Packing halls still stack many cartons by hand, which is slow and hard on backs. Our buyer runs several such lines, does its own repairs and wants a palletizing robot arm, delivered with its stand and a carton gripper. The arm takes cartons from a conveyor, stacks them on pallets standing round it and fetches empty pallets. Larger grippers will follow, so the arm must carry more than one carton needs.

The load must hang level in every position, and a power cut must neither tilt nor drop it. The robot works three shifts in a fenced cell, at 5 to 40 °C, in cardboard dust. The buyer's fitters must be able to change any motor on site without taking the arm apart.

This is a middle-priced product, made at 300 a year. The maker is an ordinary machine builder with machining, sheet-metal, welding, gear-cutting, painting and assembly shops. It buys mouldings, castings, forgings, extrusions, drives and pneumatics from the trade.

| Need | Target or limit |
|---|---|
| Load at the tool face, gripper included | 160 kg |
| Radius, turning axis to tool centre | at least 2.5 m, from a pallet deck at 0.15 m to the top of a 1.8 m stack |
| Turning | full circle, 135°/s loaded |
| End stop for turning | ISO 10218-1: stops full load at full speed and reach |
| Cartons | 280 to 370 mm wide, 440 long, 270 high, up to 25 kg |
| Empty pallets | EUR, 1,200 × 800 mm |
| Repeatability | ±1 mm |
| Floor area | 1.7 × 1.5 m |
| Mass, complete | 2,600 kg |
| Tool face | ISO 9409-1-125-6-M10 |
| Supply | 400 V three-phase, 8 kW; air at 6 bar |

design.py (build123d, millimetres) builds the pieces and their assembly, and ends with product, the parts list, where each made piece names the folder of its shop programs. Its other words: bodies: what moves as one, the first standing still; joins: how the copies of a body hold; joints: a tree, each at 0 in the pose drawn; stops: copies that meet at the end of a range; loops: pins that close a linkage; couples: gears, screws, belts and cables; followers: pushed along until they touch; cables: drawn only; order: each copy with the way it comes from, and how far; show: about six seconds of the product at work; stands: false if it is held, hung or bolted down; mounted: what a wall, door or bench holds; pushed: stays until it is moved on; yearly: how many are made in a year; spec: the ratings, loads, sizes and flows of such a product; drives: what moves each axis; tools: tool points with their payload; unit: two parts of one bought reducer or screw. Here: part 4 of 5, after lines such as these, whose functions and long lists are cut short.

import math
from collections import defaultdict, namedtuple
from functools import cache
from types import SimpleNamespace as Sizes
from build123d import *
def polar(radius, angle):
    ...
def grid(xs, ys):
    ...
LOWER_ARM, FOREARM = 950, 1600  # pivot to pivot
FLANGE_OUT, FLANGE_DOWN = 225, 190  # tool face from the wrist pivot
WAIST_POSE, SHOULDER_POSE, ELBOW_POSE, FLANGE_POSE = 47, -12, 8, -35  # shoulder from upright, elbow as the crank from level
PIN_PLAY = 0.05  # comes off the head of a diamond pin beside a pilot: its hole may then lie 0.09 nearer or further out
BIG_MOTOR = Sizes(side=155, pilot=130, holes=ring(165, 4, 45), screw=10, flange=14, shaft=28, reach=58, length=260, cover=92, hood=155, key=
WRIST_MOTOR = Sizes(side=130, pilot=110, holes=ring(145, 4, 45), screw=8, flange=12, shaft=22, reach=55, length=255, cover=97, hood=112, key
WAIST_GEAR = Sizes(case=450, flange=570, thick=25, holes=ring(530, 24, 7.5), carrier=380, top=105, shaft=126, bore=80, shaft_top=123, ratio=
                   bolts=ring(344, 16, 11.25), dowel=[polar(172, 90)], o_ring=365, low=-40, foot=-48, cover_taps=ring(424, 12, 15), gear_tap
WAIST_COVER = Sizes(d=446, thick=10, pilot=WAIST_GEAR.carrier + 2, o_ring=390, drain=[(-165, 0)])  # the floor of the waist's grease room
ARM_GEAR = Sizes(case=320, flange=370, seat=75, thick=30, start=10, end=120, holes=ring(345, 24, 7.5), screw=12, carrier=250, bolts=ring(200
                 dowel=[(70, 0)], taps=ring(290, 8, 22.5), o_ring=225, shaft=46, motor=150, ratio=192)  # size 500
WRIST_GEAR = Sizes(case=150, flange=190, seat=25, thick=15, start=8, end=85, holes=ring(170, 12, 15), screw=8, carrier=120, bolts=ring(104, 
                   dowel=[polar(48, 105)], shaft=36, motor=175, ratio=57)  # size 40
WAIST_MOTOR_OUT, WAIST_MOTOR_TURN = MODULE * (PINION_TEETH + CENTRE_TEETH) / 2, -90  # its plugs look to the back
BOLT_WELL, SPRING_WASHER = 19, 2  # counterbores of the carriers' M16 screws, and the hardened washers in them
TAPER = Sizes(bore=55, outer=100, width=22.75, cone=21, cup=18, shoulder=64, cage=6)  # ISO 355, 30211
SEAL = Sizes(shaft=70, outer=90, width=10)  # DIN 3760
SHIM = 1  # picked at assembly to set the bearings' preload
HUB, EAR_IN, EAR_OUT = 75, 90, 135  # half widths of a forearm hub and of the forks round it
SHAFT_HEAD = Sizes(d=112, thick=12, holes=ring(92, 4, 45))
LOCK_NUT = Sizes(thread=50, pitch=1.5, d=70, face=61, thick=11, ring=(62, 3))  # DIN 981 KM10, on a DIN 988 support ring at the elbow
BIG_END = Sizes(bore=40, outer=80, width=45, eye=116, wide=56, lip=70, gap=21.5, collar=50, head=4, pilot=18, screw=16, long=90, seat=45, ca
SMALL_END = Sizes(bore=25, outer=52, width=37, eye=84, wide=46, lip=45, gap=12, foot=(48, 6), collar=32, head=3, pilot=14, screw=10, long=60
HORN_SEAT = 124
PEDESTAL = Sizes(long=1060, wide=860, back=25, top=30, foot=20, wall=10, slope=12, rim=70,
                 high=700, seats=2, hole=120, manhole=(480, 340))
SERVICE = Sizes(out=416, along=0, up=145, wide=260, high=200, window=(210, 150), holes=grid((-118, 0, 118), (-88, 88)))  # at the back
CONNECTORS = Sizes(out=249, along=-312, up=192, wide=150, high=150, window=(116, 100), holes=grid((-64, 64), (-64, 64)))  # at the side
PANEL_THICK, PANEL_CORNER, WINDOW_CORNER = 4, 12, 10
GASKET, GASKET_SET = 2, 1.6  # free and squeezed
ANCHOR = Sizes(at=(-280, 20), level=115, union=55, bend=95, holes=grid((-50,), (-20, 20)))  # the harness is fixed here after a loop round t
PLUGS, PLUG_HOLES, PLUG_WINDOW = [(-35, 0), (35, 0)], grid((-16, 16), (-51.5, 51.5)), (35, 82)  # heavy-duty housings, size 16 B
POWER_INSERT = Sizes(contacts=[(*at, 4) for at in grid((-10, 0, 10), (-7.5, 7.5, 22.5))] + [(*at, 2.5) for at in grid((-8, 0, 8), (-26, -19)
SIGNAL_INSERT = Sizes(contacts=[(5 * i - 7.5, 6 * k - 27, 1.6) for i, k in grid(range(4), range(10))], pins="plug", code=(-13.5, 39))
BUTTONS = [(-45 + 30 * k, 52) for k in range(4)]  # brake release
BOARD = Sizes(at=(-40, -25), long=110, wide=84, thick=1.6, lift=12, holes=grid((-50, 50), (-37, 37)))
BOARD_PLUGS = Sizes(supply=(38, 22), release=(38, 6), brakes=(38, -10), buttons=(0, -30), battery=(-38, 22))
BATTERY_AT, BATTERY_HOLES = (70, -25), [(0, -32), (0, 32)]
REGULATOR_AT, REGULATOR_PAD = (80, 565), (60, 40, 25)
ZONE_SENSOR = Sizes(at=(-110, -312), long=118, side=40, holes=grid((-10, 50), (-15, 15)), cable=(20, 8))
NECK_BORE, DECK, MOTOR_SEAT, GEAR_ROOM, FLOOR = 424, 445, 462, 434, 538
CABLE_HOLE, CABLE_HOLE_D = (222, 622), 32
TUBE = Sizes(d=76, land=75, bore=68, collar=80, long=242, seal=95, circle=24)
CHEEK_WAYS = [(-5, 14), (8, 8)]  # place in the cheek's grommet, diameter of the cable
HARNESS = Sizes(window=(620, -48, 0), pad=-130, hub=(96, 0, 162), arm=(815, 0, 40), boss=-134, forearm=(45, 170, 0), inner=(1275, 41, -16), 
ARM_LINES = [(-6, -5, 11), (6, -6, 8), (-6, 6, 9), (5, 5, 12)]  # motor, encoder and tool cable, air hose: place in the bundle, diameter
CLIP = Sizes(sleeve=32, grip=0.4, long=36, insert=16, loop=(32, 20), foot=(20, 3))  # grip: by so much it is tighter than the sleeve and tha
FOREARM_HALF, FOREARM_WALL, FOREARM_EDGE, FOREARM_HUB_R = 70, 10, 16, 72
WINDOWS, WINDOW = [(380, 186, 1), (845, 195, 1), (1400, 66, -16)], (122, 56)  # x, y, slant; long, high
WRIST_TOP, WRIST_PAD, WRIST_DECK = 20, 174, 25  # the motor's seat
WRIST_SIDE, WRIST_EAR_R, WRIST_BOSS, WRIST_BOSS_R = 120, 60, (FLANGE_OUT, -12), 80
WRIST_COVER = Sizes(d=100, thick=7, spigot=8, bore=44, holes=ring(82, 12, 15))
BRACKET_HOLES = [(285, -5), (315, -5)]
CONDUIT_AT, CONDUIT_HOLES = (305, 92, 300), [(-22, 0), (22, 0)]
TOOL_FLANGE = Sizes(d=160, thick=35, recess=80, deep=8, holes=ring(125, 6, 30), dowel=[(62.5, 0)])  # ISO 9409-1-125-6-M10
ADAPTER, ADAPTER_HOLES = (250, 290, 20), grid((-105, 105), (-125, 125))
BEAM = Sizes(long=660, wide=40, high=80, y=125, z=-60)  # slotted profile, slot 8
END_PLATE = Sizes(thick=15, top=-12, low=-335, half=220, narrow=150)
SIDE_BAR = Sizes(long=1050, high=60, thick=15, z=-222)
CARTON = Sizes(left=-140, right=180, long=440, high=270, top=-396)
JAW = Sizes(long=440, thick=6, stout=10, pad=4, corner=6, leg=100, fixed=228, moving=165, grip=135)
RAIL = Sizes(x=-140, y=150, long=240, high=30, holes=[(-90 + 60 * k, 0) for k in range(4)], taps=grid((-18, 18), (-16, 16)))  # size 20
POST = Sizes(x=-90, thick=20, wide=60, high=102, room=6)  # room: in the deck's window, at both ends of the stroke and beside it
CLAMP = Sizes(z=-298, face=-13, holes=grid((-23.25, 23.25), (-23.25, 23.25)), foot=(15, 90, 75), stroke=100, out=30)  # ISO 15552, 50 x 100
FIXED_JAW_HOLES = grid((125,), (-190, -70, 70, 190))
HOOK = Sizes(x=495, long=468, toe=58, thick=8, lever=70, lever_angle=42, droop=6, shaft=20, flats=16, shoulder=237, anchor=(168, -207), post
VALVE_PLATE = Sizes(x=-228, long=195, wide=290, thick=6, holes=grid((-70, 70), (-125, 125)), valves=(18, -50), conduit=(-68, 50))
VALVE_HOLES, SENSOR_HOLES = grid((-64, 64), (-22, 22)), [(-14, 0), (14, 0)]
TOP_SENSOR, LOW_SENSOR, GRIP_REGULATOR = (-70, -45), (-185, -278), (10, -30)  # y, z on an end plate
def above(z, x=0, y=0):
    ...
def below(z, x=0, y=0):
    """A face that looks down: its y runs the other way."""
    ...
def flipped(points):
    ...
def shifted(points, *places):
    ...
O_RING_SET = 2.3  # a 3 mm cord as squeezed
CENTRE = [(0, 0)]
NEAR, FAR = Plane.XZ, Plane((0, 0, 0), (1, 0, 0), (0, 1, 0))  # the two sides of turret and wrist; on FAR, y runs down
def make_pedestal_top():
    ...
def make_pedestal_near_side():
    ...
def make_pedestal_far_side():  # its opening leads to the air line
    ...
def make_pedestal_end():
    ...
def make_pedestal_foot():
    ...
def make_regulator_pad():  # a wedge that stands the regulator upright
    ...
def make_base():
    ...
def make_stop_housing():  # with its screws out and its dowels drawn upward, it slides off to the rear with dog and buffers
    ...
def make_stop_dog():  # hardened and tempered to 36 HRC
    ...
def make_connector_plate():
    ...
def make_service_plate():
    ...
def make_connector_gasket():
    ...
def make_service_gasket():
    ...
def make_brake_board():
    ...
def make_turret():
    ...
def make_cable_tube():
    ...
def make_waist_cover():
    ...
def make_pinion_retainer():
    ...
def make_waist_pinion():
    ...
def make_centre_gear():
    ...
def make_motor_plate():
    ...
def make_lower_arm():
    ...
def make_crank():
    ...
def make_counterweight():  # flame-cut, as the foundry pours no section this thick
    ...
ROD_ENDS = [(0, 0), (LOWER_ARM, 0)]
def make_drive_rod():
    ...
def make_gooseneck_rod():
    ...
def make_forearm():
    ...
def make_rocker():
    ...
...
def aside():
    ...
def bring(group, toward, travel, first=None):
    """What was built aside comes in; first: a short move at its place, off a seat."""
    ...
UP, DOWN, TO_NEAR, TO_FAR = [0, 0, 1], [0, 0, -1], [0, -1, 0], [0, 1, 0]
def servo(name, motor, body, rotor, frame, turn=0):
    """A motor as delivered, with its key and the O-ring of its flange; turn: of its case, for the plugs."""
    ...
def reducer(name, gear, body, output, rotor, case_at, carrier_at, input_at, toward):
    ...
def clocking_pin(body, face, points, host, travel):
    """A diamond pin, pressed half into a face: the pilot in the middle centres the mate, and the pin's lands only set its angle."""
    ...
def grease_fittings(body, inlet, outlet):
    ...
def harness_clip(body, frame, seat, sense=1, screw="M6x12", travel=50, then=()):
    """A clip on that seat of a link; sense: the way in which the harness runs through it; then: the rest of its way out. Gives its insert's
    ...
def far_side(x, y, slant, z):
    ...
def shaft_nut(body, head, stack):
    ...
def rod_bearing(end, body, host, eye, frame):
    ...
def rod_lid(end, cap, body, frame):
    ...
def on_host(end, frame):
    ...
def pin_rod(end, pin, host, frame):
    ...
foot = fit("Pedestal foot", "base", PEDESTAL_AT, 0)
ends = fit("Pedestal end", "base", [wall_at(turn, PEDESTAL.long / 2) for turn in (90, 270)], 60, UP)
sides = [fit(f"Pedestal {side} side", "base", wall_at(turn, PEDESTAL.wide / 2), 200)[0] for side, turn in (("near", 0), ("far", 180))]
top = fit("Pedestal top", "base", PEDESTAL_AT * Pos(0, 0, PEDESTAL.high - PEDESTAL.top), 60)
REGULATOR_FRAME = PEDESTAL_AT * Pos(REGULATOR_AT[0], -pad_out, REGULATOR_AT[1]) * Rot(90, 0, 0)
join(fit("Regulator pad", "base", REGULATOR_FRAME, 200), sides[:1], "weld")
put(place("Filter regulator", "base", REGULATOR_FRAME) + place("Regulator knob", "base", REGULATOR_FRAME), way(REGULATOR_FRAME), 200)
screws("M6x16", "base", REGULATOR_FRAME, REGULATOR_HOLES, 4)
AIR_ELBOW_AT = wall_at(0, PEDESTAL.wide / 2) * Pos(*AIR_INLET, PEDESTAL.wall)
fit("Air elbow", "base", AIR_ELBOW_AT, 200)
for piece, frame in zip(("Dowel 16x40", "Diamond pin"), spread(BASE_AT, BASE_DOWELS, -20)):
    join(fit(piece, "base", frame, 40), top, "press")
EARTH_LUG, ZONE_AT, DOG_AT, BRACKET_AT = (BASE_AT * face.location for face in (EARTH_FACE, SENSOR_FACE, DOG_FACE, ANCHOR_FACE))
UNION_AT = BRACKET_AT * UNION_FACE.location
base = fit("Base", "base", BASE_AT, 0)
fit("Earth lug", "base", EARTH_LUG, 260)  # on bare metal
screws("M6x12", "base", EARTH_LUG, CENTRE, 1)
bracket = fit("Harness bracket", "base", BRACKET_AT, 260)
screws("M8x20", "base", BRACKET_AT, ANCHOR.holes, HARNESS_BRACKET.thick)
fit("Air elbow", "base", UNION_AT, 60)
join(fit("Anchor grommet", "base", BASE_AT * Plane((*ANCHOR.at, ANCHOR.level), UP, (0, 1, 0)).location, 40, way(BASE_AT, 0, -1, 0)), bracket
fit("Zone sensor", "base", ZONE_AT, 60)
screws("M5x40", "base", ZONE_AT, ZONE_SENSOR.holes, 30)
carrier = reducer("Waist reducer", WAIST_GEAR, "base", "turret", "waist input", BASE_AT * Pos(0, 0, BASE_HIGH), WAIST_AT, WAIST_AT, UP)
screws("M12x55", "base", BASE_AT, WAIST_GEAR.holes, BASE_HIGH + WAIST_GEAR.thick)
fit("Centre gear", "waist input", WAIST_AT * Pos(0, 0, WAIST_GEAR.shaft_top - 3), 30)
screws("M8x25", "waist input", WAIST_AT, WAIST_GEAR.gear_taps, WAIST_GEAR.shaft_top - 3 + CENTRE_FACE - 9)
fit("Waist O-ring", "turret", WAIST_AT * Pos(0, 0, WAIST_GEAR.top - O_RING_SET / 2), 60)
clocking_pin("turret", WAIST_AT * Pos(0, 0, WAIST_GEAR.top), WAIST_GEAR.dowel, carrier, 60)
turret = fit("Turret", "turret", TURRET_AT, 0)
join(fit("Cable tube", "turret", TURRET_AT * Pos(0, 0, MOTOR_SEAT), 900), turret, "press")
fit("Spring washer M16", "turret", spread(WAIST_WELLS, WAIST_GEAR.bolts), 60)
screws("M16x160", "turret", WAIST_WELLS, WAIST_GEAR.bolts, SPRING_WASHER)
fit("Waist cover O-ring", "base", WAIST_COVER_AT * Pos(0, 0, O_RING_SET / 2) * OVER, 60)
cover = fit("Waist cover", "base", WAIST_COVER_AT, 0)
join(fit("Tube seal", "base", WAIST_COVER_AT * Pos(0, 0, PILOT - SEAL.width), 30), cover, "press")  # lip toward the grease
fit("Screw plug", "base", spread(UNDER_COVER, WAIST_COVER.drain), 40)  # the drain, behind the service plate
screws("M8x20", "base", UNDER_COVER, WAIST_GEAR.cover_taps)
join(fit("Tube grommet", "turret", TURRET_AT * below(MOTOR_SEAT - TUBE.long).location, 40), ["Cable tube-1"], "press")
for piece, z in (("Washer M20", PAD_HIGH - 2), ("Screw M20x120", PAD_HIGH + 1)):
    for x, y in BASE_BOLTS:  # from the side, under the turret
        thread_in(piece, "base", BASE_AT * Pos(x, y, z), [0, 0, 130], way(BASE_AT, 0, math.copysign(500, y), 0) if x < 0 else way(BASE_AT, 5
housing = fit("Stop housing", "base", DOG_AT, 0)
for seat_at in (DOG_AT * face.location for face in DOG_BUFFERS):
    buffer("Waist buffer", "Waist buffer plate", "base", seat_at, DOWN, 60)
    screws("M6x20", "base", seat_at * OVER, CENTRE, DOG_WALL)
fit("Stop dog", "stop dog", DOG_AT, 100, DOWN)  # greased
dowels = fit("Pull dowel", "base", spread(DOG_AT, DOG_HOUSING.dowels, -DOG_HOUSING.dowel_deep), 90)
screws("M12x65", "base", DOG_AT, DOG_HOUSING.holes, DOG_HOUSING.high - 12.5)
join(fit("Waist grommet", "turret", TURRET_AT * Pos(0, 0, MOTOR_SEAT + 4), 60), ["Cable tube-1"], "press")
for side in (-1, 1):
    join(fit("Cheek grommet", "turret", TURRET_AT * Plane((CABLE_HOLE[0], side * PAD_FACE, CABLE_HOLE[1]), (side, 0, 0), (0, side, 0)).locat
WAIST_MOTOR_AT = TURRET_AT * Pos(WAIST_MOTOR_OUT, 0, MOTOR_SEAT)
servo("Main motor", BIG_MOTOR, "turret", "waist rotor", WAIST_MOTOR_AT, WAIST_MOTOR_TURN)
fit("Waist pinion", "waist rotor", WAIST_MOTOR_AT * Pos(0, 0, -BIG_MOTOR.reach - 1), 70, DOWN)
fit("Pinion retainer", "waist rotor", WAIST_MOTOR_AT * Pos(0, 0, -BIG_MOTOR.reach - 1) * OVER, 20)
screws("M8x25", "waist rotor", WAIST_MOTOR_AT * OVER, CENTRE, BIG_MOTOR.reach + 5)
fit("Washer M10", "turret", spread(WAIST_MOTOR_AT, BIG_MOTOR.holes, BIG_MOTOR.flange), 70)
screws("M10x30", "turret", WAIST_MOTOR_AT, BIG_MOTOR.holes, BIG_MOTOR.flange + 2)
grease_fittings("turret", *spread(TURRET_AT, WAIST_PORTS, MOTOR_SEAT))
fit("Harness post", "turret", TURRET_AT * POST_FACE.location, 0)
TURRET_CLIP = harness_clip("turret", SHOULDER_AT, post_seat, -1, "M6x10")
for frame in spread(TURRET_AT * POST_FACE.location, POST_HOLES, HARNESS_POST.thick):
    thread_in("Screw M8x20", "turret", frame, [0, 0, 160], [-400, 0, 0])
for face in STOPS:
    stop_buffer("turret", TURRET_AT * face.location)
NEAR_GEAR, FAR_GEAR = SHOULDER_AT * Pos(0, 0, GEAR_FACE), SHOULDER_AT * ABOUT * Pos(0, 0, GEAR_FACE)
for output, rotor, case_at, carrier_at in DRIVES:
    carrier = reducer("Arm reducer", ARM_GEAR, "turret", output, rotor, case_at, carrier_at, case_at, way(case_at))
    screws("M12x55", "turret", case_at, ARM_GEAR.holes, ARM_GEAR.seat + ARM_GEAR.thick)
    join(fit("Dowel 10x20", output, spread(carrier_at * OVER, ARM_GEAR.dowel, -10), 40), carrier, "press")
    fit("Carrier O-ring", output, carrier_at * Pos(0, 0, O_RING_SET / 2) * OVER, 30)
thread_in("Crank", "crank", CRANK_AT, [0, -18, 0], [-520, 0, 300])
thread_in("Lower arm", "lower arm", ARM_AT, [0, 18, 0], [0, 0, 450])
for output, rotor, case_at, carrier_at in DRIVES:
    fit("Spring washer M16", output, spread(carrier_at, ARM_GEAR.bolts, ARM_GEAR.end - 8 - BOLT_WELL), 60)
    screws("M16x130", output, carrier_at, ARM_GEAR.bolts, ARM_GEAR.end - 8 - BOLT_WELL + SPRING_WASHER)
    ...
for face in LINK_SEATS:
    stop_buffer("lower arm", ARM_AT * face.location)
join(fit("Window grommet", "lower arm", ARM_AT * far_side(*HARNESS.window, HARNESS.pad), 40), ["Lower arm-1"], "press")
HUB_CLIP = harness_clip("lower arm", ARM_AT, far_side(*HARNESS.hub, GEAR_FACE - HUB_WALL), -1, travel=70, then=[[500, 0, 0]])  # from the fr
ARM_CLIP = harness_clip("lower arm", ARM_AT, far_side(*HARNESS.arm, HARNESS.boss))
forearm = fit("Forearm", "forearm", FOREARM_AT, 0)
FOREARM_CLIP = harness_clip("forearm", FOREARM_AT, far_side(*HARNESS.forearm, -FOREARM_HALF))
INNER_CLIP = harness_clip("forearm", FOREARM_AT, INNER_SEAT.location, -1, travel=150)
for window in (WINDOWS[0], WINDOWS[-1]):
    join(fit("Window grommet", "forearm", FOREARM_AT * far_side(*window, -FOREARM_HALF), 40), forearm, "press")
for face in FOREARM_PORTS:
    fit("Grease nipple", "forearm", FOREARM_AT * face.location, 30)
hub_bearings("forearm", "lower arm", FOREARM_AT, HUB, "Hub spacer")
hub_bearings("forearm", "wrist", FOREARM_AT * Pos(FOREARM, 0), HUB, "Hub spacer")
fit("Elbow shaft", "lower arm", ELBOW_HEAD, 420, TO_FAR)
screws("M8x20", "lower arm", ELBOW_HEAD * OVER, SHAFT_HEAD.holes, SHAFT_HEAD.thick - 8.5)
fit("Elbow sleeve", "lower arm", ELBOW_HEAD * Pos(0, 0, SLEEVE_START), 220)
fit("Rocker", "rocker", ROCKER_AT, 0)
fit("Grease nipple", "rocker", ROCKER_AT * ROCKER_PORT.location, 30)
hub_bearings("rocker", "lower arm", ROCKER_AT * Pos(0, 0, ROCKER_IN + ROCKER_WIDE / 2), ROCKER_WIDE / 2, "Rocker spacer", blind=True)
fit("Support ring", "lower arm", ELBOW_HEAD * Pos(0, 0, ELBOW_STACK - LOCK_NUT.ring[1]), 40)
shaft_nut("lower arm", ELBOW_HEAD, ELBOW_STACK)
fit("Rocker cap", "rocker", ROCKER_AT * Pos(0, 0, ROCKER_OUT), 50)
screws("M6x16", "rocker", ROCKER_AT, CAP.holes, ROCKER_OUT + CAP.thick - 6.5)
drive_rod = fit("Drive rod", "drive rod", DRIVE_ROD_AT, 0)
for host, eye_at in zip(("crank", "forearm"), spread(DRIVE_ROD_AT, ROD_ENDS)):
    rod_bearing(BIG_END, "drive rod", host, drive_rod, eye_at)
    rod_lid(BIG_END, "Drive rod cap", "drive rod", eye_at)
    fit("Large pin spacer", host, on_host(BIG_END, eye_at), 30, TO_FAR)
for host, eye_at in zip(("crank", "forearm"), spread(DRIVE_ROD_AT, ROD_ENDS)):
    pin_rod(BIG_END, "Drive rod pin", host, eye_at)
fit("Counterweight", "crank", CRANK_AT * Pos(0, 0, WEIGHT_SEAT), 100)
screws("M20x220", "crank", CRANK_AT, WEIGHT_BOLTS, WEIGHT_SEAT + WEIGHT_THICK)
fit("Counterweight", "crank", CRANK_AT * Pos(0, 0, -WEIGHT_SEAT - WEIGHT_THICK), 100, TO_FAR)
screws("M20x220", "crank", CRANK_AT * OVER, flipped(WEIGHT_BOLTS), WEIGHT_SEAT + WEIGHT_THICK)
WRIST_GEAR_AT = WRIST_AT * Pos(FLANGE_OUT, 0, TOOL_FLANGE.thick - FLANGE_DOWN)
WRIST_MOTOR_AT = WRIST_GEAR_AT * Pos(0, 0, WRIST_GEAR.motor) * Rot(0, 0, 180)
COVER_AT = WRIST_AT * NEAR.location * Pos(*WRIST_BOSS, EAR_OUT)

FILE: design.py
fit("Wrist housing", "wrist", WRIST_AT, 0)
fit("Wrist O-ring", "wrist", WRIST_AT * below(WRIST_LOW - O_RING_SET / 2, FLANGE_OUT).location, 40)
carrier = reducer("Wrist reducer", WRIST_GEAR, "wrist", "gripper", "flange rotor", WRIST_GEAR_AT, TOOL_AT * Pos(0, 0, TOOL_FLANGE.thick), WRIST_GEAR_AT * Rot(0, 0, 180), DOWN)
screws("M8x30", "wrist", WRIST_GEAR_AT * OVER, WRIST_GEAR.holes, -WRIST_GEAR.seat)
clocking_pin("gripper", TOOL_AT * Pos(0, 0, TOOL_FLANGE.thick) * OVER, flipped(WRIST_GEAR.dowel), carrier, 40)
flange = fit("Tool flange", "gripper", TOOL_AT, 40, DOWN)
screws("M10x40", "gripper", TOOL_AT * OVER, flipped(WRIST_GEAR.bolts), -10.5)
grease_fittings("wrist", *spread(WRIST_AT * Pos(FLANGE_OUT, 0), WRIST_PORTS, WRIST_TOP))
fit("Screw plug", "wrist", WRIST_GEAR_AT * WRIST_DRAIN.location, 40)
aside()
servo("Wrist motor", WRIST_MOTOR, "wrist", "flange rotor", WRIST_MOTOR_AT)
bring("wrist motor", UP, 360)
screws("M8x25", "wrist", WRIST_MOTOR_AT, WRIST_MOTOR.holes, WRIST_MOTOR.flange)
fit("Cover O-ring", "wrist", COVER_AT * Pos(0, 0, -O_RING_SET / 2), 30)
fit("Wrist cover", "wrist", COVER_AT, 30)
screws("M4x12", "wrist", COVER_AT, WRIST_COVER.holes, WRIST_COVER.thick - 4.5)
bring("wrist", [1, 0, 0], 250)
WRIST_HEAD = WRIST_AT * FAR.location * Pos(0, 0, -EAR_OUT)
fit("Wrist shaft", "wrist", WRIST_HEAD, 320, TO_NEAR)
screws("M8x20", "wrist", WRIST_HEAD * OVER, SHAFT_HEAD.holes, SHAFT_HEAD.thick - 8.5)

fit("Wrist sleeve", "wrist", WRIST_HEAD * Pos(0, 0, SLEEVE_START), 120)
shaft_nut("wrist", WRIST_HEAD, WRIST_STACK)

# levelling rods
aside()
gooseneck = fit("Gooseneck rod", "gooseneck", GOOSENECK_AT, 0)
for host, eye_at in zip(("turret", "rocker"), spread(GOOSENECK_AT, ROD_ENDS)):
    rod_bearing(BIG_END, "gooseneck", host, gooseneck, eye_at)
    fit("Large pin spacer", host, on_host(BIG_END, eye_at), 30, TO_FAR)
bring("gooseneck", TO_NEAR, 300)
for host, eye_at in zip(("turret", "rocker"), spread(GOOSENECK_AT, ROD_ENDS)):
    pin_rod(BIG_END, "Gooseneck pin", host, eye_at)
    rod_lid(BIG_END, "Gooseneck cap", "gooseneck", eye_at)
    fit("Screw plug", "gooseneck", eye_at * Pos(0, 0, BIG_END.wide / 2 + BIG_END.lid), 20)
UPPER_EYES = [("rocker", UPPER_ROD_AT * OVER), ("wrist", UPPER_ROD_AT * Pos(FOREARM, 0) * Rot(0, 0, 180))]
aside()
tube = fit("Upper rod tube", "upper rod", UPPER_ROD_AT, 0)
eyes = [fit("Upper rod eye", "upper rod", eye_at, 30, way(eye_at, -1, 0, 0)) for _, eye_at in UPPER_EYES]
for eye, (host, eye_at) in zip(eyes, UPPER_EYES):
    join(eye, tube, "weld")  # TIG fillet, in a jig that sets the length
    rod_bearing(SMALL_END, "upper rod", host, eye, eye_at)
    fit("Small pin spacer", host, on_host(SMALL_END, eye_at), 30, way(eye_at, 0, 0, -1))
bring("upper rod", UP, 500)
for host, eye_at in UPPER_EYES:
    pin_rod(SMALL_END, "Upper rod pin", host, eye_at)
    rod_lid(SMALL_END, "Upper rod cap", "upper rod", eye_at)
CONDUIT_TOP = WRIST_AT * Pos(CONDUIT_AT)
WRIST_CLIP = harness_clip("wrist", WRIST_AT * NEAR.location, far_side(*HARNESS.clip, 0, -WRIST_SIDE))
fit("Conduit bracket", "wrist", CONDUIT_TOP * Plane((0, BRACKET_REACH, 0), (0, 1, 0), (0, 0, -1)).location, 90, TO_FAR)
screws("M8x20", "wrist", WRIST_AT * FAR.location, flipped(BRACKET_HOLES), HORN_SEAT + CONDUIT_BRACKET.thick)
fit("Conduit socket", "wrist", CONDUIT_TOP, 20)
screws("M5x16", "wrist", CONDUIT_TOP, CONDUIT_HOLES, 4)
fit("Nut M5", "wrist", spread(CONDUIT_TOP * OVER, CONDUIT_HOLES, CONDUIT_BRACKET.thick), 20)

# connector plate and service plate
fit("Connector gasket", "base", CONNECTORS_AT * Pos(0, 0, -(GASKET + GASKET_SET) / 2), 400)
fit("Connector plate", "base", CONNECTORS_AT, 400)
screws("M6x16", "base", CONNECTORS_AT, CONNECTORS.holes, PANEL_THICK)
POWER_PLUG, SIGNAL_PLUG = spread(CONNECTORS_AT, PLUGS, PANEL_THICK)
for socket, plug, plug_at in (("Harness socket", "Harness plug", POWER_PLUG), ("Signal socket", "Signal plug", SIGNAL_PLUG)):
    put(place(socket, "base", plug_at) + place(plug, "base", plug_at), way(plug_at), 300)
    screws("M4x8", "base", plug_at, PLUG_HOLES, 4)
SERVICE_BACK = SERVICE_AT * OVER
BOARD_AT, BATTERY_FRAME = spread(SERVICE_BACK, flipped([BOARD.at, BATTERY_AT]))
fit("Service gasket", "base", SERVICE_AT * Pos(0, 0, -(GASKET + GASKET_SET) / 2), 160)
aside()
fit("Service plate", "base", SERVICE_AT, 0)
fit("Brake release button", "base", spread(SERVICE_AT, BUTTONS, PANEL_THICK), 40)
fit("Standoff", "base", spread(BOARD_AT, BOARD.holes), 30)
screws("M3x8", "base", SERVICE_AT, shifted(BOARD.holes, BOARD.at), PANEL_THICK)
fit("Brake board", "base", BOARD_AT * Pos(0, 0, BOARD.lift), 30)
screws("M3x6", "base", BOARD_AT, BOARD.holes, BOARD.lift + BOARD.thick)
fit("Encoder battery", "base", BATTERY_FRAME, 40)
screws("M4x6", "base", BATTERY_FRAME, BATTERY_HOLES, 2)
bring("service plate", way(SERVICE_AT), 200)
screws("M6x16", "base", SERVICE_AT, SERVICE.holes, PANEL_THICK)

# gripper
UNDER_DECK, UNDER_JAW = TOOL_AT * below(DECK_UNDER).location, TOOL_AT * below(JAW_TOP).location
CLAMP_AT = TOOL_AT * Plane((CLAMP.face, 0, CLAMP.z), (0, -1, 0), (-1, 0, 0)).location
END_FRAMES = [TOOL_AT * Rot(0, 0, turn) * Plane.YZ.offset(BEAM.long / 2).location for turn in (0, 180)]
BAR_FRAMES = [TOOL_AT * Rot(0, 0, turn) * Plane.XZ.offset(END_PLATE.half).location for turn in (0, 180)]
VALVE_PLATE_AT = TOOL_AT * Pos(VALVE_PLATE.x, 0, -ADAPTER[2])
VALVES_AT, CONDUIT_END = (VALVE_PLATE_AT * Pos(*at, VALVE_PLATE.thick) for at in (VALVE_PLATE.valves, VALVE_PLATE.conduit))
SWITCH_AT, SENSOR_AT, DISTRIBUTOR_AT = (frame * Pos(*at, END_PLATE.thick) for frame, at in ((END_FRAMES[0], TOP_SENSOR), (END_FRAMES[0], LOW_SENSOR), (END_FRAMES[1], TOP_SENSOR)))
GRIP_REGULATOR_AT = END_FRAMES[1] * Pos(*GRIP_REGULATOR, END_PLATE.thick)
clocking_pin("gripper", TOOL_AT * OVER, TOOL_FLANGE.dowel, flange, 30)
fit("Adapter plate", "gripper", TOOL_AT, 40, DOWN)
screws("M10x25", "gripper", TOOL_AT * OVER, TOOL_FLANGE.holes, ADAPTER[2] - 10.5)
aside()
fit("Deck plate", "gripper", TOOL_AT * Pos(0, 0, DECK_UNDER), 0)
fit("Cylinder foot", "gripper", TOOL_AT * Pos(FOOT_X, 0, END_PLATE.low), 20)
screws("M8x30", "gripper", UNDER_DECK, shifted(FOOT_SCREWS, (FOOT_X, 0)))
put(place("Clamp cylinder", "gripper", CLAMP_AT) + place("Clamp piston", "jaw", CLAMP_AT * Pos(0, 0, CLAMP.out)), way(TOOL_AT, 1, 0, 0), 120)
screws("M8x25", "gripper", CLAMP_AT, CLAMP.holes, CLAMP.foot[0])
thread_in("Jaw post", "jaw", TOOL_AT * Pos(POST.x, 0, JAW_TOP), way(TOOL_AT, -45, 0, 0), [0, 0, 140])
fit("Piston nut", "jaw", CLAMP_AT * Pos(0, 0, CLAMP.face - POST.x + POST.thick / 2), 30)
for x, y in RAILS:
    put(place("Guide rail", "gripper", UNDER_DECK * Pos(x, y)), DOWN, 50)
    screws("M5x20", "gripper", UNDER_DECK * Pos(x, y), RAIL.holes, 9)
    fit("Guide carriage", "jaw", UNDER_DECK * Pos(POST.x, y), 500, way(TOOL_AT, 1, 0, 0))
jaws = fit("Moving jaw", "jaw", UNDER_JAW * Pos(MOVING_X, 0) * Rot(0, 0, 180), 30)
screws("M5x16", "jaw", UNDER_JAW, CARRIAGE_SCREWS, JAW.stout)
screws("M8x25", "jaw", UNDER_JAW, shifted(POST_SCREWS, (POST.x, 0)), JAW.stout)
jaws += fit("Fixed jaw", "gripper", UNDER_DECK * Pos(FIXED_X, 0), 240)
screws("M8x16", "gripper", UNDER_DECK, FIXED_JAW_HOLES, JAW.thick)
for jaw, body, x, facing in zip(jaws, ("jaw", "gripper"), (CARTON.left - JAW.pad, CARTON.right + JAW.pad), (1, -1)):
    join(fit("Jaw pad", body, TOOL_AT * Plane((x, 0, CARTON.top - 8 - JAW.grip / 2), (0, 1, 0), (facing, 0, 0)).location, 40), [jaw], "glue")
fit("End plate", "gripper", END_FRAMES, 100, UP)
screws("M8x30", "gripper", UNDER_DECK, DECK_SCREWS)
for y in (-BEAM.y, BEAM.y):
    aside()
    beam = fit("Cross beam", "gripper", TOOL_AT * Pos(0, y, BEAM.z), 0)
    for x in sorted({x for x, _ in ADAPTER_HOLES + shifted(VALVE_PLATE.holes, (VALVE_PLATE.x, 0))}):
        fit("Slot nut", "gripper", TOOL_AT * Pos(x, y, -ADAPTER[2] - SLOT_LIP), BEAM.long, way(TOOL_AT, 1, 0, 0))
    bring(beam[0].lower(), UP, 120)
for frame in END_FRAMES:
    screws("M8x35", "gripper", frame, BEAM_SCREWS, END_PLATE.thick)
for frame in BAR_FRAMES:
    bar = fit("Side bar", "gripper", frame, 200)
    screws("M8x25", "gripper", frame, grid((-END_X, END_X), BAR_SCREWS), SIDE_BAR.thick - 8.5)
    join(fit("Hook bush", "gripper", spread(frame, grid((-HOOK.x, HOOK.x), (SIDE_BAR.z,)), SIDE_BAR.thick), 30), bar, "press")
HOOKS, GRIPPER_SIDE = {}, TOOL_AT * Plane.XZ.location
CYLINDER_PLANE = END_PLATE.half + SIDE_BAR.thick + 40 - HOOK_CYLINDER.eye / 2 - 0.15
for hand, sign in (("right", 1), ("left", -1)):
    hook = f"{hand} hook"
    hook_at = GRIPPER_SIDE * Rot(0, 90 - 90 * sign, 0) * Pos(HOOK.x, SIDE_BAR.z) * Rot(0, 0, HOOK.droop)
    fit("Hook shaft", hook, hook_at, 660)
    for piece, face, z in (("Link hook" if hand == "left" else "Pallet hook", hook_at, HOOK.shoulder), ("Pallet hook", hook_at * OVER, -HOOK.shoulder - HOOK.thick)):
        fit(piece, hook, hook_at * Pos(0, 0, z), 170, way(face))
        fit("Hook washer", hook, face * Pos(0, 0, HOOK.shoulder + HOOK.thick), 20)
        screws("M8x20", hook, face, CENTRE, HOOK.shoulder + HOOK.thick + 2)
    lever = shifted([polar(HOOK.lever, HOOK.lever_angle + HOOK.droop)], (HOOK.x, SIDE_BAR.z))[0]
    anchor, pin = Vector(sign * HOOK.anchor[0], HOOK.anchor[1]), Vector(sign * lever[0], lever[1])
    barrel_at = GRIPPER_SIDE * Plane((anchor.X, anchor.Y, CYLINDER_PLANE), pin - anchor, (0, 0, sign)).location
    out = (pin - anchor).length - HOOK_CYLINDER.shut
    anchor_at, pin_at = GRIPPER_SIDE * Pos(anchor.X, anchor.Y, END_PLATE.half + SIDE_BAR.thick), GRIPPER_SIDE * Pos(pin.X, pin.Y, HOOK.shoulder + HOOK.thick)
    fit("Anchor post", "gripper", anchor_at, 40)
    screws("M8x25", "gripper", anchor_at * OVER, CENTRE, SIDE_BAR.thick)
    fit("Lever sleeve", hook, pin_at, 40)
    ram = put(place("Hook cylinder", f"{hand} barrel", barrel_at) + place("Hook piston", f"{hand} piston", barrel_at * Pos(out, 0)), way(anchor_at), 160)
    fit("Anchor screw", "gripper", anchor_at * Pos(0, 0, HOOK.stand), 70)
    fit("Lever screw", hook, pin_at, 70)
    fit("Lever nut", hook, pin_at * OVER * Pos(0, 0, HOOK.thick), 30)
    HOOKS[hand] = Sizes(at=hook_at, barrel=barrel_at, pin=point(barrel_at, HOOK_CYLINDER.shut + out), out=out, ram=ram)
LINK_PINS = {"right hook": HOOKS["right"].at * Pos(*LEVER_PIN) * OVER * Pos(0, 0, HOOK.shoulder + HOOK.thick), "left hook": HOOKS["left"].at * Pos(*LINK_PIN, HOOK.shoulder + HOOK.thick)}
LINK_ENDS = [point(pin_at, 0, 0, CYLINDER_PLANE - HOOK.shoulder - HOOK.thick) for pin_at in LINK_PINS.values()]
LINK_SIDE = way(LINK_PINS["left hook"])
for hook, pin_at in LINK_PINS.items():
    fit("Lever sleeve", hook, pin_at, 40)
aside()
fit("Hook link", "hook link", Plane((LINK_ENDS[0] + LINK_ENDS[1]) / 2, LINK_SIDE, LINK_ENDS[1] - LINK_ENDS[0]).location, 0)
for here, there in (LINK_ENDS, LINK_ENDS[::-1]):
    eye_at = Plane(here, there - here, LINK_SIDE).location
    fit("Link nut", "hook link", eye_at * Pos((LINK_SPAN - LINK_LONG) / 2, 0) * Rot(0, -90, 0), 20)
    fit("Rod eye", "hook link", eye_at, 50, way(eye_at, -1, 0, 0))
bring("hook link", LINK_SIDE, 60)
for hook, pin_at in LINK_PINS.items():
    fit("Lever screw", hook, pin_at, 70)
    fit("Lever nut", hook, pin_at * OVER * Pos(0, 0, HOOK.thick), 30)
fit("Valve plate", "gripper", VALVE_PLATE_AT, 30)
screws("M8x16", "gripper", VALVE_PLATE_AT, VALVE_PLATE.holes, VALVE_PLATE.thick)
COILS = grid((-32, 32), (-40, 40))
put(place("Valve manifold", "gripper", VALVES_AT) + place("Valve coil", "gripper", *spread(VALVES_AT, COILS)), UP, 30)
screws("M5x12", "gripper", VALVES_AT, VALVE_HOLES, 6)
fit("Conduit socket", "gripper", CONDUIT_END, 100)
screws("M5x10", "gripper", CONDUIT_END, CONDUIT_HOLES, 4)
for piece, frame in (("Pressure switch", SWITCH_AT), ("Pallet sensor", SENSOR_AT), ("Air distributor", DISTRIBUTOR_AT), ("Grip regulator", GRIP_REGULATOR_AT)):
    fit(piece, "gripper", frame, 20)
    screws("M5x16", "gripper", frame, SENSOR_HOLES, 4)
bring("gripper", DOWN, 150)
for x, y in ADAPTER_HOLES:
    thread_in("Screw M8x30", "gripper", TOOL_AT * Pos(x, y), [0, 0, 40], way(TOOL_AT, 0, 3 * y, 0))

fit("Carton", "gripper", TOOL_AT * Pos(CARTON.left, -CARTON.long / 2, CARTON.top), 300, DOWN)


# ---------------------------------------------------------------- cables and air tubes
CABLES = []
PALE, BLACK, BLUE = "#e4e4e0 plastic", "black rubber", "#1f6fc4 plastic"
RISE, FALL = (0, 0, 1), (0, 0, -1)


def via(body, frame, *stations):
    """Points of a cable in that frame: (x, y, z), or (x, y, z, direction)."""
    return [[body, [round(v, 2) for v in point(frame, *s[:3])], *[way(frame, *Vector(heading).normalized()) for heading in s[3:]]] for s in stations]


def cable(d, finish, *runs):
    CABLES.append({"d": d, "finish": finish, "through": sum(runs, [])})


def up_the_waist(angle):
    """From the anchor round the inside of the base and up the cable tube: 1.2 m of bundle, laid straight at waist 0, share its twist."""
    (x, y), level, r = ANCHOR.at, ANCHOR.level, ANCHOR.bend
    loop = [(x, y - 15, 90), (x, y + 15, 90), (x, r, 90), (x + r, 2 * r, 0), (r, 2 * r, 0), (2 * r, r, -90), (r, 0, 180)]  # x, y, heading
    sections = [Plane((u, v, level), RISE, (*polar(1, heading), 0)) for u, v, heading in loop] + [above(level + r)]
    shares = (0, 0, 0.05, 0.18, 0.41, 0.54, 0.66, 0.79)
    stations = [(*section.from_local_coords((*polar(TUBE.circle, angle + share * WAIST_POSE), 0)), section.z_dir) for section, share in zip(sections, shares)]
    return via("base", BASE_AT, *stations) + via("turret", TURRET_AT, *[(*polar(TUBE.circle, angle), MOTOR_SEAT + z, RISE) for z in (-15, 18)])


def from_socket(plug_at, x, y):
    return via("base", plug_at, (x, y, -22, FALL))


def into_motor(body, frame, motor, k):
    return via(body, frame * motor_plugs(motor)[k], (0, 0, PLUG_LONG, FALL))


# to the three main motors: power with brake (k = 0), and encoder (k = 1)
for k, (d, plug_at) in enumerate(((14, POWER_PLUG), (8, SIGNAL_PLUG))):
    x, z = CABLE_HOLE
    cable(d, PALE, from_socket(plug_at, -8 * k, 27), up_the_waist(198 - 36 * k), via("turret", TURRET_AT, (-78, 30 * k - 15, 615, RISE)),
          into_motor("turret", WAIST_MOTOR_AT * Rot(0, 0, WAIST_MOTOR_TURN), BIG_MOTOR, k))
    for side, case_at in ((-1, NEAR_GEAR), (1, FAR_GEAR)):
        across = x + side * CHEEK_WAYS[k][0]
        cable(d, PALE, from_socket(plug_at, -8 * k, -9 * side), up_the_waist(side * (90 + 36 * k)),
              via("turret", TURRET_AT, (30 - 8 * k, side * (100 + 6 * k), 565 + 14 * k), (160, side * 150, 572 + 14 * k), *[(across, side * y, z, (0, side, 0)) for y in (255, 288)],
                  (across, side * 400, z + 12 + 22 * k)),
              into_motor("turret", case_at * Pos(0, 0, ARM_GEAR.motor), BIG_MOTOR, k))


def bundled(k, body, frame, *stations):
    """The points of one of the four lines that run as a bundle through stations (x, y, z, direction)."""
    left, up, _ = ARM_LINES[k]
    sections = [Plane(station[:3], Vector(RISE).cross(Vector(station[3])), station[3]) for station in stations]
    return via(body, frame, *[(*section.from_local_coords((left, up, 0)), section.z_dir) for section in sections])


def into(clip):
    return (*point(clip, -CLIP.insert / 2), way(clip, 1, 0, 0))


def out_of(clip):
    return (*point(clip, CLIP.insert / 2), way(clip, 1, 0, 0))


AHEAD = (1, 0, 0)
SHOULDER_BOW = [(-45, -84, 52, (0.8, 0.6, 0.1))]  # it passes near the shoulder's axis, so that its slack serves the whole range
UP_THE_ARM = [(250, -55, 62, (1, 0, -0.1)), (470, -48, -10, (1, 0, -0.55)), (*HARNESS.window[:2], HARNESS.pad + 12, (1, 0, -0.8)), (725, -30, HARNESS.pad - 32, (1, 0.45, 0))]
ELBOW_BOW = [(-305, 70, -135, (-0.3, 1, 0.05)), (-215, 203, -115, (1, 0.2, 0.12))]  # behind the forearm's tail, on the far side
DOWN_THE_FOREARM = [(270, 190, -FOREARM_HALF - 32, AHEAD), (*WINDOWS[0][:2], 5 - FOREARM_HALF, (1, 0, 0.7)), (520, 175, -22, AHEAD), (900, 170, -22, (1, -0.1, 0))]
SLEEVED = [[("turret", SHOULDER_AT, out_of(TURRET_CLIP), *SHOULDER_BOW), ("lower arm", ARM_AT, into(HUB_CLIP))],  # from clip to clip
           [("lower arm", ARM_AT, out_of(HUB_CLIP), *UP_THE_ARM, into(ARM_CLIP))],
           [("lower arm", ARM_AT, out_of(ARM_CLIP)), ("forearm", FOREARM_AT, *ELBOW_BOW, into(FOREARM_CLIP))],
           [("forearm", FOREARM_AT, out_of(FOREARM_CLIP), *DOWN_THE_FOREARM, into(INNER_CLIP))]]
WRIST_BOW = [(-88, 18, -158, (1, -0.2, -0.25)), (15, 42, -162, (1, 0.35, 0.25))]


def along_the_arm(k):
    """Past the waist motor to the post, in a bow to the shoulder's hub, through the lower arm, over the elbow in a bow, through the forearm from its first window to its last, and in a bow to the wrist."""
    runs = [("turret", SHOULDER_AT, (-240, -255, 42, (-0.1, 1, 0)), into(TURRET_CLIP)), *sum(SLEEVED, []),
            ("forearm", FOREARM_AT, out_of(INNER_CLIP), (*WINDOWS[-1][:2], 5 - FOREARM_HALF, (0.75, -0.15, -0.65))), ("wrist", WRIST_AT * NEAR.location, *WRIST_BOW, into(WRIST_CLIP), out_of(WRIST_CLIP))]
    return up_the_waist(36 * k - 54) + [station for run in runs for station in bundled(k, *run)]


def conduit(x=0):
    return (via("wrist", CONDUIT_TOP, (x, 0, 40, RISE)) + via("wrist", WRIST_AT, (190, 125, 500 + x), (50 - 0.7 * x, 160, 430 + 0.7 * x), (-32 - x, 190, 260))
            + via("gripper", CONDUIT_END * Rot(0, 0, -FLANGE_POSE), (-x, 0, 40, FALL)))


def from_valves(port):
    return via("gripper", VALVES_AT, (*port, -VALVE_PORTS.long, FALL))


def to_the_valves(x, port):
    return (via("wrist", WRIST_AT, (225, 110, 72 - x)) + via("wrist", CONDUIT_TOP, (x, 0, -110, RISE)) + conduit(x) + via("gripper", CONDUIT_END * Rot(0, 0, -FLANGE_POSE), (-x, 0, -10, FALL))
            + via("gripper", VALVES_AT, (-58, 55, -68 - x), (*port, -VALVE_PORTS.long, RISE)))


cable(11, PALE, from_socket(POWER_PLUG, 0, -27), along_the_arm(0), into_motor("wrist", WRIST_MOTOR_AT, WRIST_MOTOR, 0))
cable(8, PALE, from_socket(SIGNAL_PLUG, -8, -27), along_the_arm(1), into_motor("wrist", WRIST_MOTOR_AT, WRIST_MOTOR, 1))
cable(9, BLACK, from_socket(SIGNAL_PLUG, 8, -27), along_the_arm(2), to_the_valves(-7, VALVE_PORTS.signal))
cable(12, BLUE, via("base", AIR_ELBOW_AT, (0, 0, -22, FALL)), via("base", BASE_AT, (170, -170, -190), (-25, 10, -15, (-0.6, 0.3, 1)), (-120, 52, 140)), via("base", UNION_AT, (*ELBOW_MOUTH, (0, -1, 0))))
cable(12, BLUE, via("base", UNION_AT, (0, 0, -22, FALL), (-5, -35, -95), (-50, -65, -95)), along_the_arm(3), to_the_valves(6, VALVE_PORTS.air))
for runs in SLEEVED:
    cable(CLIP.sleeve, BLACK, *[via(*run) for run in runs])
cable(34, BLACK, conduit())

# from the cabinet and the air main, and inside the base
for plug_at, d, drift in ((POWER_PLUG, 22, 200), (SIGNAL_PLUG, 20, 170)):
    cable(d, PALE, via("base", plug_at, (0, 0, HOOD_OUT, RISE), (0, -150, 225, (0.05, -1, 0.15)), (0.5 * drift, -450, 290), (drift, -740, 400), (drift, -PEDESTAL.high - CONNECTORS.up + d / 2, 560, RISE)))
cable(14, BLACK, via("base", REGULATOR_FRAME, (-58, -37, 38, (-1, 0, 0)), (-150, -140, 50), (-200, -400, 110), (-210, 7 - REGULATOR_AT[1], 290, RISE)))
cable(12, BLUE, via("base", REGULATOR_FRAME, (58, -37, 38, (1, 0, 0))), via("base", AIR_ELBOW_AT, (-125, 130, 40), (-55, 215, 30, (1, 0, 0)), (5, 130, 24), (*ELBOW_MOUTH, (0, -1, 0))))
cable(5, BLACK, from_socket(SIGNAL_PLUG, 8, 27), via("base", ZONE_AT, (10, 110, -150), (*ZONE_SENSOR.cable, -35, RISE), (*ZONE_SENSOR.cable, 6, RISE)))
cable(4, "#9bb52a plastic", via("base", POWER_PLUG, (12, 34, -22, FALL)), via("base", EARTH_LUG, (70, 35, 14), (18.4, 0, 2.9, (-1, 0, 0))))  # protective earth, 6 mm2
BOARD_TOP = BOARD_AT * Pos(0, 0, BOARD.lift + BOARD.thick)
for plug_at, y, pad in ((SIGNAL_PLUG, 9, BOARD_PLUGS.supply), (POWER_PLUG, 18, BOARD_PLUGS.brakes), (POWER_PLUG, -18, BOARD_PLUGS.release)):
    cable(6, BLACK, via("base", plug_at, (12, y, -22, FALL)), via("base", BOARD_TOP, (pad[0] + 70, pad[1], 75), (*pad, 0, FALL)))
for finish, pole in (("red plastic", -1.25), (BLACK, 1.25)):
    cable(2, finish, via("base", BATTERY_FRAME, (-4 * pole, 15, 22, RISE), (-70, 20 - pole, 50 - pole)), via("base", BOARD_TOP * Pos(pole, 0), (*BOARD_PLUGS.battery, 0, FALL)))
for k, (x, y) in enumerate(flipped(BUTTONS)):
    cable(3, BLACK, via("base", SERVICE_BACK, (x, y, 21, RISE), (x / 2 - 24 + 2.5 * k, y + 24, 52)), via("base", BOARD_TOP, (BOARD_PLUGS.buttons[0] - 7.5 + 5 * k, BOARD_PLUGS.buttons[1], 0, FALL)))

# on the gripper; the jaw grips as the cylinder draws in, so the regulator feeds the rod side (k = 0): 165 N a bar. The cap end opens it, straight from the valve
cable(8, BLUE, from_valves(VALVE_PORTS.clamp[1]), via("gripper", GRIP_REGULATOR_AT, (10, -125, -10, RISE), (*GRIP_PORTS[0], (0, 1, 0))))
for k, port in enumerate(CLAMP_PORTS):
    source = from_valves(VALVE_PORTS.clamp[0]) if k else via("gripper", GRIP_REGULATOR_AT, (*GRIP_PORTS[1], (0, -1, 0)), (15, -150, -10, FALL))
    cable(8, BLUE, source, via("gripper", TOOL_AT, (0, -30, -140) if k else (-110, -5, -175)), via("gripper", CLAMP_AT, (*port, (0, -1, 0))))
    cable(8, BLUE, via("gripper", VALVES_AT, (-56, 12 * k - 6, 18, (-1, 0, 0))), via("gripper", TOOL_AT, (-345 + 15 * k, -62, 55), (-380 + 15 * k, -22, 100 - 12 * k)), via("gripper", DISTRIBUTOR_AT, (35, 125 - 14 * k, 45 - 14 * k), (0, 55, 22 - 11 * k, (0, -1, 0))))
for k, (start, (hand, port)) in enumerate(zip(DISTRIBUTOR_PORTS, grid(("left", "right"), HOOK_CYLINDER.ports))):
    loop = [(-495 - 11 * k, 45, 10, (0, -0.4, 1)), (-480 - 3 * k, -60 - 6 * k, 72 + 11 * k), (-400 + 4 * k, -150 - 10 * k, -60 + 4 * k)]
    across = [(-290, -175 - 10 * k, -110), (-60, -225 - 5 * k, -140), (154 * k - 180, -262, 15 * k - 135, (1, 0, 0))] if hand == "right" else []
    cable(8, BLUE, via("gripper", DISTRIBUTOR_AT, (*start, RISE)), via("gripper", TOOL_AT, *loop, *across), via(f"{hand} barrel", HOOKS[hand].barrel, (*port, (0, -1, 0))))
for x, y in COILS:
    cable(5, "#8d8d92 plastic", via("gripper", VALVES_AT, (x, y, 86, RISE), (x * 0.6, y * 0.6, 112), (x / 6, y / 5, 80, FALL), (x / 6, y / 5, 26, FALL)))
cable(4, BLUE, from_valves(VALVE_PORTS.gauge), via("gripper", TOOL_AT, (-60, -70, -70), (200, -70, -80), (335, -70, -150, (1, 0, 0))), via("gripper", SWITCH_AT, (0, -18, 24, (0, 1, 0))))
cable(5, BLACK, from_valves(VALVE_PORTS.switch), via("gripper", TOOL_AT, (-60, -55, -70), (200, -50, -80), (335, -25, -150, (1, 0, 0))), via("gripper", SWITCH_AT, (45, 0, 24, (0, 1, 0)), (22, 110, 24), (0, 85, 24, (0, -1, 0))))
cable(5, BLACK, from_valves(VALVE_PORTS.sensor), via("gripper", TOOL_AT, (-60, -40, -75), (190, -35, -90), (335, -100, -165, (1, -0.3, 0))), via("gripper", SENSOR_AT, (0, 24, 60, (0, -1, 0))))

def copies(piece, shape):
    return [frame * shape for frame in PLACES[piece]]


if __name__ == "__main__":
    assembly = Compound(children=[
        *copies("Pedestal foot", make_pedestal_foot()),  # Pedestal foot
        *copies("Pedestal end", make_pedestal_end()),  # Pedestal end
        *copies("Pedestal near side", make_pedestal_near_side()),  # Pedestal near side
        *copies("Pedestal far side", make_pedestal_far_side()),  # Pedestal far side
        *copies("Pedestal top", make_pedestal_top()),  # Pedestal top
        *copies("Regulator pad", make_regulator_pad()),  # Regulator pad
        *copies("Filter regulator", make_regulator()),  # Filter regulator
        *copies("Regulator knob", make_regulator_knob()),  # Regulator knob
        *copies("Air elbow", make_air_elbow()),  # Air elbow
        *copies("Dowel 16x40", make_dowel(16, 40)),  # Dowel 16x40
        *copies("Diamond pin", make_diamond_pin(16, 40)),  # Diamond pin
        *copies("Base", make_base()),  # Base
        *copies("Earth lug", make_earth_lug()),  # Earth lug
        *copies("Harness bracket", make_harness_bracket()),  # Harness bracket
        *copies("Anchor grommet", make_waist_grommet(-1)),  # Anchor grommet
        *copies("Stop housing", make_stop_housing()),  # Stop housing
        *copies("Stop dog", make_stop_dog()),  # Stop dog
        *copies("Waist buffer", make_waist_buffer()),  # Waist buffer
        *copies("Waist buffer plate", make_waist_buffer_plate()),  # Waist buffer plate
        *copies("Pull dowel", make_pull_dowel()),  # Pull dowel
        *copies("Washer M20", make_washer(21, 37, 3)),  # Washer M20
        *copies("Zone sensor", make_zone_sensor()),  # Zone sensor
        *copies("Waist reducer carrier", make_waist_carrier()),  # Waist reducer carrier
        *copies("Waist reducer case", make_waist_case()),  # Waist reducer case
        *copies("Waist reducer seal", make_lip_seal(WAIST_GEAR.carrier, WAIST_GEAR.carrier + 20, SEAL.width)),  # Waist reducer seal
        *copies("Waist reducer input", make_waist_input()),  # Waist reducer input
        *copies("Waist cover", make_waist_cover()),  # Waist cover
        *copies("Waist cover O-ring", make_o_ring(WAIST_COVER.o_ring, 3)),  # Waist cover O-ring
        *copies("Tube seal", make_lip_seal(TUBE.land, TUBE.seal, SEAL.width)),  # Tube seal
        *copies("Centre gear", make_centre_gear()),  # Centre gear
        *copies("Waist O-ring", make_o_ring(WAIST_GEAR.o_ring, 3)),  # Waist O-ring
        *copies("Dowel 10x20", make_dowel(10, 20)),  # Dowel 10x20
        *copies("Diamond pin 10x20", make_diamond_pin(10, 20, PIN_PLAY)),  # Diamond pin 10x20
        *copies("Turret", make_turret()),  # Turret
        *copies("Spring washer M16", make_washer(16.9, 25, SPRING_WASHER)),  # Spring washer M16
        *copies("Cable tube", make_cable_tube()),  # Cable tube
        *copies("Waist grommet", make_waist_grommet()),  # Waist grommet
        *copies("Tube grommet", make_tube_grommet()),  # Tube grommet
        *copies("Cheek grommet", make_cheek_grommet()),  # Cheek grommet
        *copies("Main motor case", make_motor_case(BIG_MOTOR)),  # Main motor case
        *copies("Main motor stator", make_motor_stator(BIG_MOTOR)),  # Main motor stator
        *copies("Main motor brake", make_motor_brake(BIG_MOTOR)),  # Main motor brake
        *copies("Main motor encoder", make_motor_encoder(BIG_MOTOR)),  # Main motor encoder
        *copies("Main motor cover", make_motor_cover(BIG_MOTOR)),  # Main motor cover
        *copies("Main motor rotor", make_motor_rotor(BIG_MOTOR)),  # Main motor rotor
        *copies("Main motor bearing outer ring", make_motor_bearing(inner=False)),  # Main motor bearing outer ring
        *copies("Main motor bearing inner ring", make_motor_bearing(inner=True)),  # Main motor bearing inner ring
        *copies("Main motor key", make_key(BIG_MOTOR)),  # Main motor key
        *copies("Main motor O-ring", make_o_ring(BIG_MOTOR.pilot + 4, 3)),  # Main motor O-ring
        *copies("Waist pinion", make_waist_pinion()),  # Waist pinion
        *copies("Pinion retainer", make_pinion_retainer()),  # Pinion retainer
        *copies("Washer M10", make_washer(10.5, 20, 2)),  # Washer M10
        *copies("Grease nipple", make_grease_nipple()),  # Grease nipple
        *copies("Screw plug", make_screw_plug()),  # Screw plug
        *copies("Stop buffer", make_stop_buffer()),  # Stop buffer
        *copies("Buffer plate", make_buffer_plate()),  # Buffer plate
        *copies("Arm reducer carrier", make_reducer_carrier(ARM_GEAR)),  # Arm reducer carrier
        *copies("Arm reducer case", make_reducer_case(ARM_GEAR)),  # Arm reducer case
        *copies("Arm reducer seal", make_lip_seal(ARM_GEAR.carrier, ARM_GEAR.carrier + 20, SEAL.width)),  # Arm reducer seal
        *copies("Arm reducer input", make_reducer_input(ARM_GEAR, BIG_MOTOR)),  # Arm reducer input
        *copies("Crank", make_crank()),  # Crank
        *copies("Lower arm", make_lower_arm()),  # Lower arm
        *copies("Carrier O-ring", make_o_ring(ARM_GEAR.o_ring, 3)),  # Carrier O-ring
        *copies("Motor plate O-ring", make_o_ring(260, 3)),  # Motor plate O-ring
        *copies("Motor plate", make_motor_plate()),  # Motor plate
        *copies("Forearm", make_forearm()),  # Forearm
        *copies("Window grommet", make_window_grommet()),  # Window grommet
        *copies("Seal cap", make_seal_cap()),  # Seal cap
        *copies("Pivot seal", make_lip_seal(SEAL.shaft, SEAL.outer, SEAL.width)),  # Pivot seal
        *copies("Bearing shim", make_washer(SEAL.outer, TAPER.outer - 0.2, SHIM)),  # Bearing shim
        *copies("Taper bearing cup", make_taper_cup()),  # Taper bearing cup
        *copies("Taper bearing cone", make_taper_cone()),  # Taper bearing cone
        *copies("Hub spacer", make_hub_spacer()),  # Hub spacer
        *copies("Elbow shaft", make_elbow_shaft()),  # Elbow shaft
        *copies("Elbow sleeve", make_elbow_sleeve()),  # Elbow sleeve
        *copies("Rocker", make_rocker()),  # Rocker
        *copies("Rocker spacer", make_rocker_spacer()),  # Rocker spacer
        *copies("Support ring", make_washer(LOCK_NUT.thread + 0.2, *LOCK_NUT.ring)),  # Support ring
        *copies("Lock nut", make_lock_nut()),  # Lock nut
        *copies("Rocker cap", make_rocker_cap()),  # Rocker cap
        *copies("Drive rod", make_drive_rod()),  # Drive rod
        *copies("Large rod bearing outer ring", make_rod_bearing_outer(BIG_END)),  # Large rod bearing outer ring
        *copies("Large rod bearing inner ring", make_rod_bearing_inner(BIG_END)),  # Large rod bearing inner ring
        *copies("Drive rod cap", make_drive_rod_cap()),  # Drive rod cap
        *copies("Large pin spacer", make_large_pin_spacer()),  # Large pin spacer
        *copies("Drive rod pin", make_drive_rod_pin()),  # Drive rod pin
        *copies("Counterweight", make_counterweight()),  # Counterweight
        *copies("Wrist housing", make_wrist_housing()),  # Wrist housing
        *copies("Wrist O-ring", make_o_ring(WRIST_GEAR.case + 2, 3)),  # Wrist O-ring
        *copies("Wrist reducer carrier", make_reducer_carrier(WRIST_GEAR)),  # Wrist reducer carrier
        *copies("Wrist reducer case", make_reducer_case(WRIST_GEAR)),  # Wrist reducer case
        *copies("Wrist reducer seal", make_lip_seal(WRIST_GEAR.carrier, WRIST_GEAR.carrier + 20, SEAL.width)),  # Wrist reducer seal
        *copies("Wrist reducer input", make_reducer_input(WRIST_GEAR, WRIST_MOTOR)),  # Wrist reducer input
        *copies("Tool flange", make_tool_flange()),  # Tool flange
        *copies("Wrist motor case", make_motor_case(WRIST_MOTOR)),  # Wrist motor case
        *copies("Wrist motor stator", make_motor_stator(WRIST_MOTOR)),  # Wrist motor stator
        *copies("Wrist motor brake", make_motor_brake(WRIST_MOTOR)),  # Wrist motor brake
        *copies("Wrist motor encoder", make_motor_encoder(WRIST_MOTOR)),  # Wrist motor encoder
        *copies("Wrist motor cover", make_motor_cover(WRIST_MOTOR)),  # Wrist motor cover
        *copies("Wrist motor rotor", make_motor_rotor(WRIST_MOTOR)),  # Wrist motor rotor
        *copies("Wrist motor bearing outer ring", make_motor_bearing(inner=False)),  # Wrist motor bearing outer ring
        *copies("Wrist motor bearing inner ring", make_motor_bearing(inner=True)),  # Wrist motor bearing inner ring
        *copies("Wrist motor key", make_key(WRIST_MOTOR)),  # Wrist motor key
        *copies("Wrist motor O-ring", make_o_ring(WRIST_MOTOR.pilot + 4, 3)),  # Wrist motor O-ring
        *copies("Cover O-ring", make_o_ring(WRIST_COVER.bore, 3)),  # Cover O-ring
        *copies("Wrist cover", make_wrist_cover()),  # Wrist cover
        *copies("Wrist shaft", make_wrist_shaft()),  # Wrist shaft
        *copies("Wrist sleeve", make_wrist_sleeve()),  # Wrist sleeve
        *copies("Gooseneck rod", make_gooseneck_rod()),  # Gooseneck rod
        *copies("Gooseneck pin", make_gooseneck_pin()),  # Gooseneck pin
        *copies("Gooseneck cap", make_gooseneck_cap()),  # Gooseneck cap
        *copies("Upper rod tube", make_upper_rod_tube()),  # Upper rod tube
        *copies("Upper rod eye", make_upper_rod_eye()),  # Upper rod eye
        *copies("Small rod bearing outer ring", make_rod_bearing_outer(SMALL_END)),  # Small rod bearing outer ring
        *copies("Small rod bearing inner ring", make_rod_bearing_inner(SMALL_END)),  # Small rod bearing inner ring
        *copies("Small pin spacer", make_small_pin_spacer()),  # Small pin spacer
        *copies("Upper rod pin", make_upper_rod_pin()),  # Upper rod pin
        *copies("Upper rod cap", make_upper_rod_cap()),  # Upper rod cap
        *copies("Harness clip", make_harness_clip()),  # Harness clip
        *copies("Harness insert", make_harness_insert()),  # Harness insert
        *copies("Harness post", make_harness_post()),  # Harness post
        *copies("Conduit bracket", make_conduit_bracket()),  # Conduit bracket
        *copies("Conduit socket", make_conduit_socket()),  # Conduit socket
        *copies("Nut M5", make_nut(5, 8, 4.7)),  # Nut M5
        *copies("Connector gasket", make_connector_gasket()),  # Connector gasket
        *copies("Connector plate", make_connector_plate()),  # Connector plate
        *copies("Harness socket", make_socket(POWER_INSERT)),  # Harness socket
        *copies("Harness plug", make_plug_hood(POWER_INSERT)),  # Harness plug
        *copies("Signal socket", make_socket(SIGNAL_INSERT)),  # Signal socket
        *copies("Signal plug", make_plug_hood(SIGNAL_INSERT)),  # Signal plug
        *copies("Service gasket", make_service_gasket()),  # Service gasket
        *copies("Service plate", make_service_plate()),  # Service plate
        *copies("Brake release button", make_push_button()),  # Brake release button
        *copies("Standoff", make_nut(3, 5.5, BOARD.lift)),  # Standoff
        *copies("Brake board", make_brake_board()),  # Brake board
        *copies("Encoder battery", make_battery()),  # Encoder battery
        *copies("Adapter plate", make_adapter_plate()),  # Adapter plate
        *copies("Deck plate", make_deck_plate()),  # Deck plate
        *copies("Cylinder foot", make_cylinder_foot()),  # Cylinder foot
        *copies("Clamp cylinder", make_clamp_barrel()),  # Clamp cylinder
        *copies("Clamp piston", make_clamp_piston()),  # Clamp piston
        *copies("Jaw post", make_jaw_post()),  # Jaw post
        *copies("Piston nut", make_nut(16, 24, 8)),  # Piston nut
        *copies("Guide rail", make_rail()),  # Guide rail
        *copies("Guide carriage", make_carriage()),  # Guide carriage
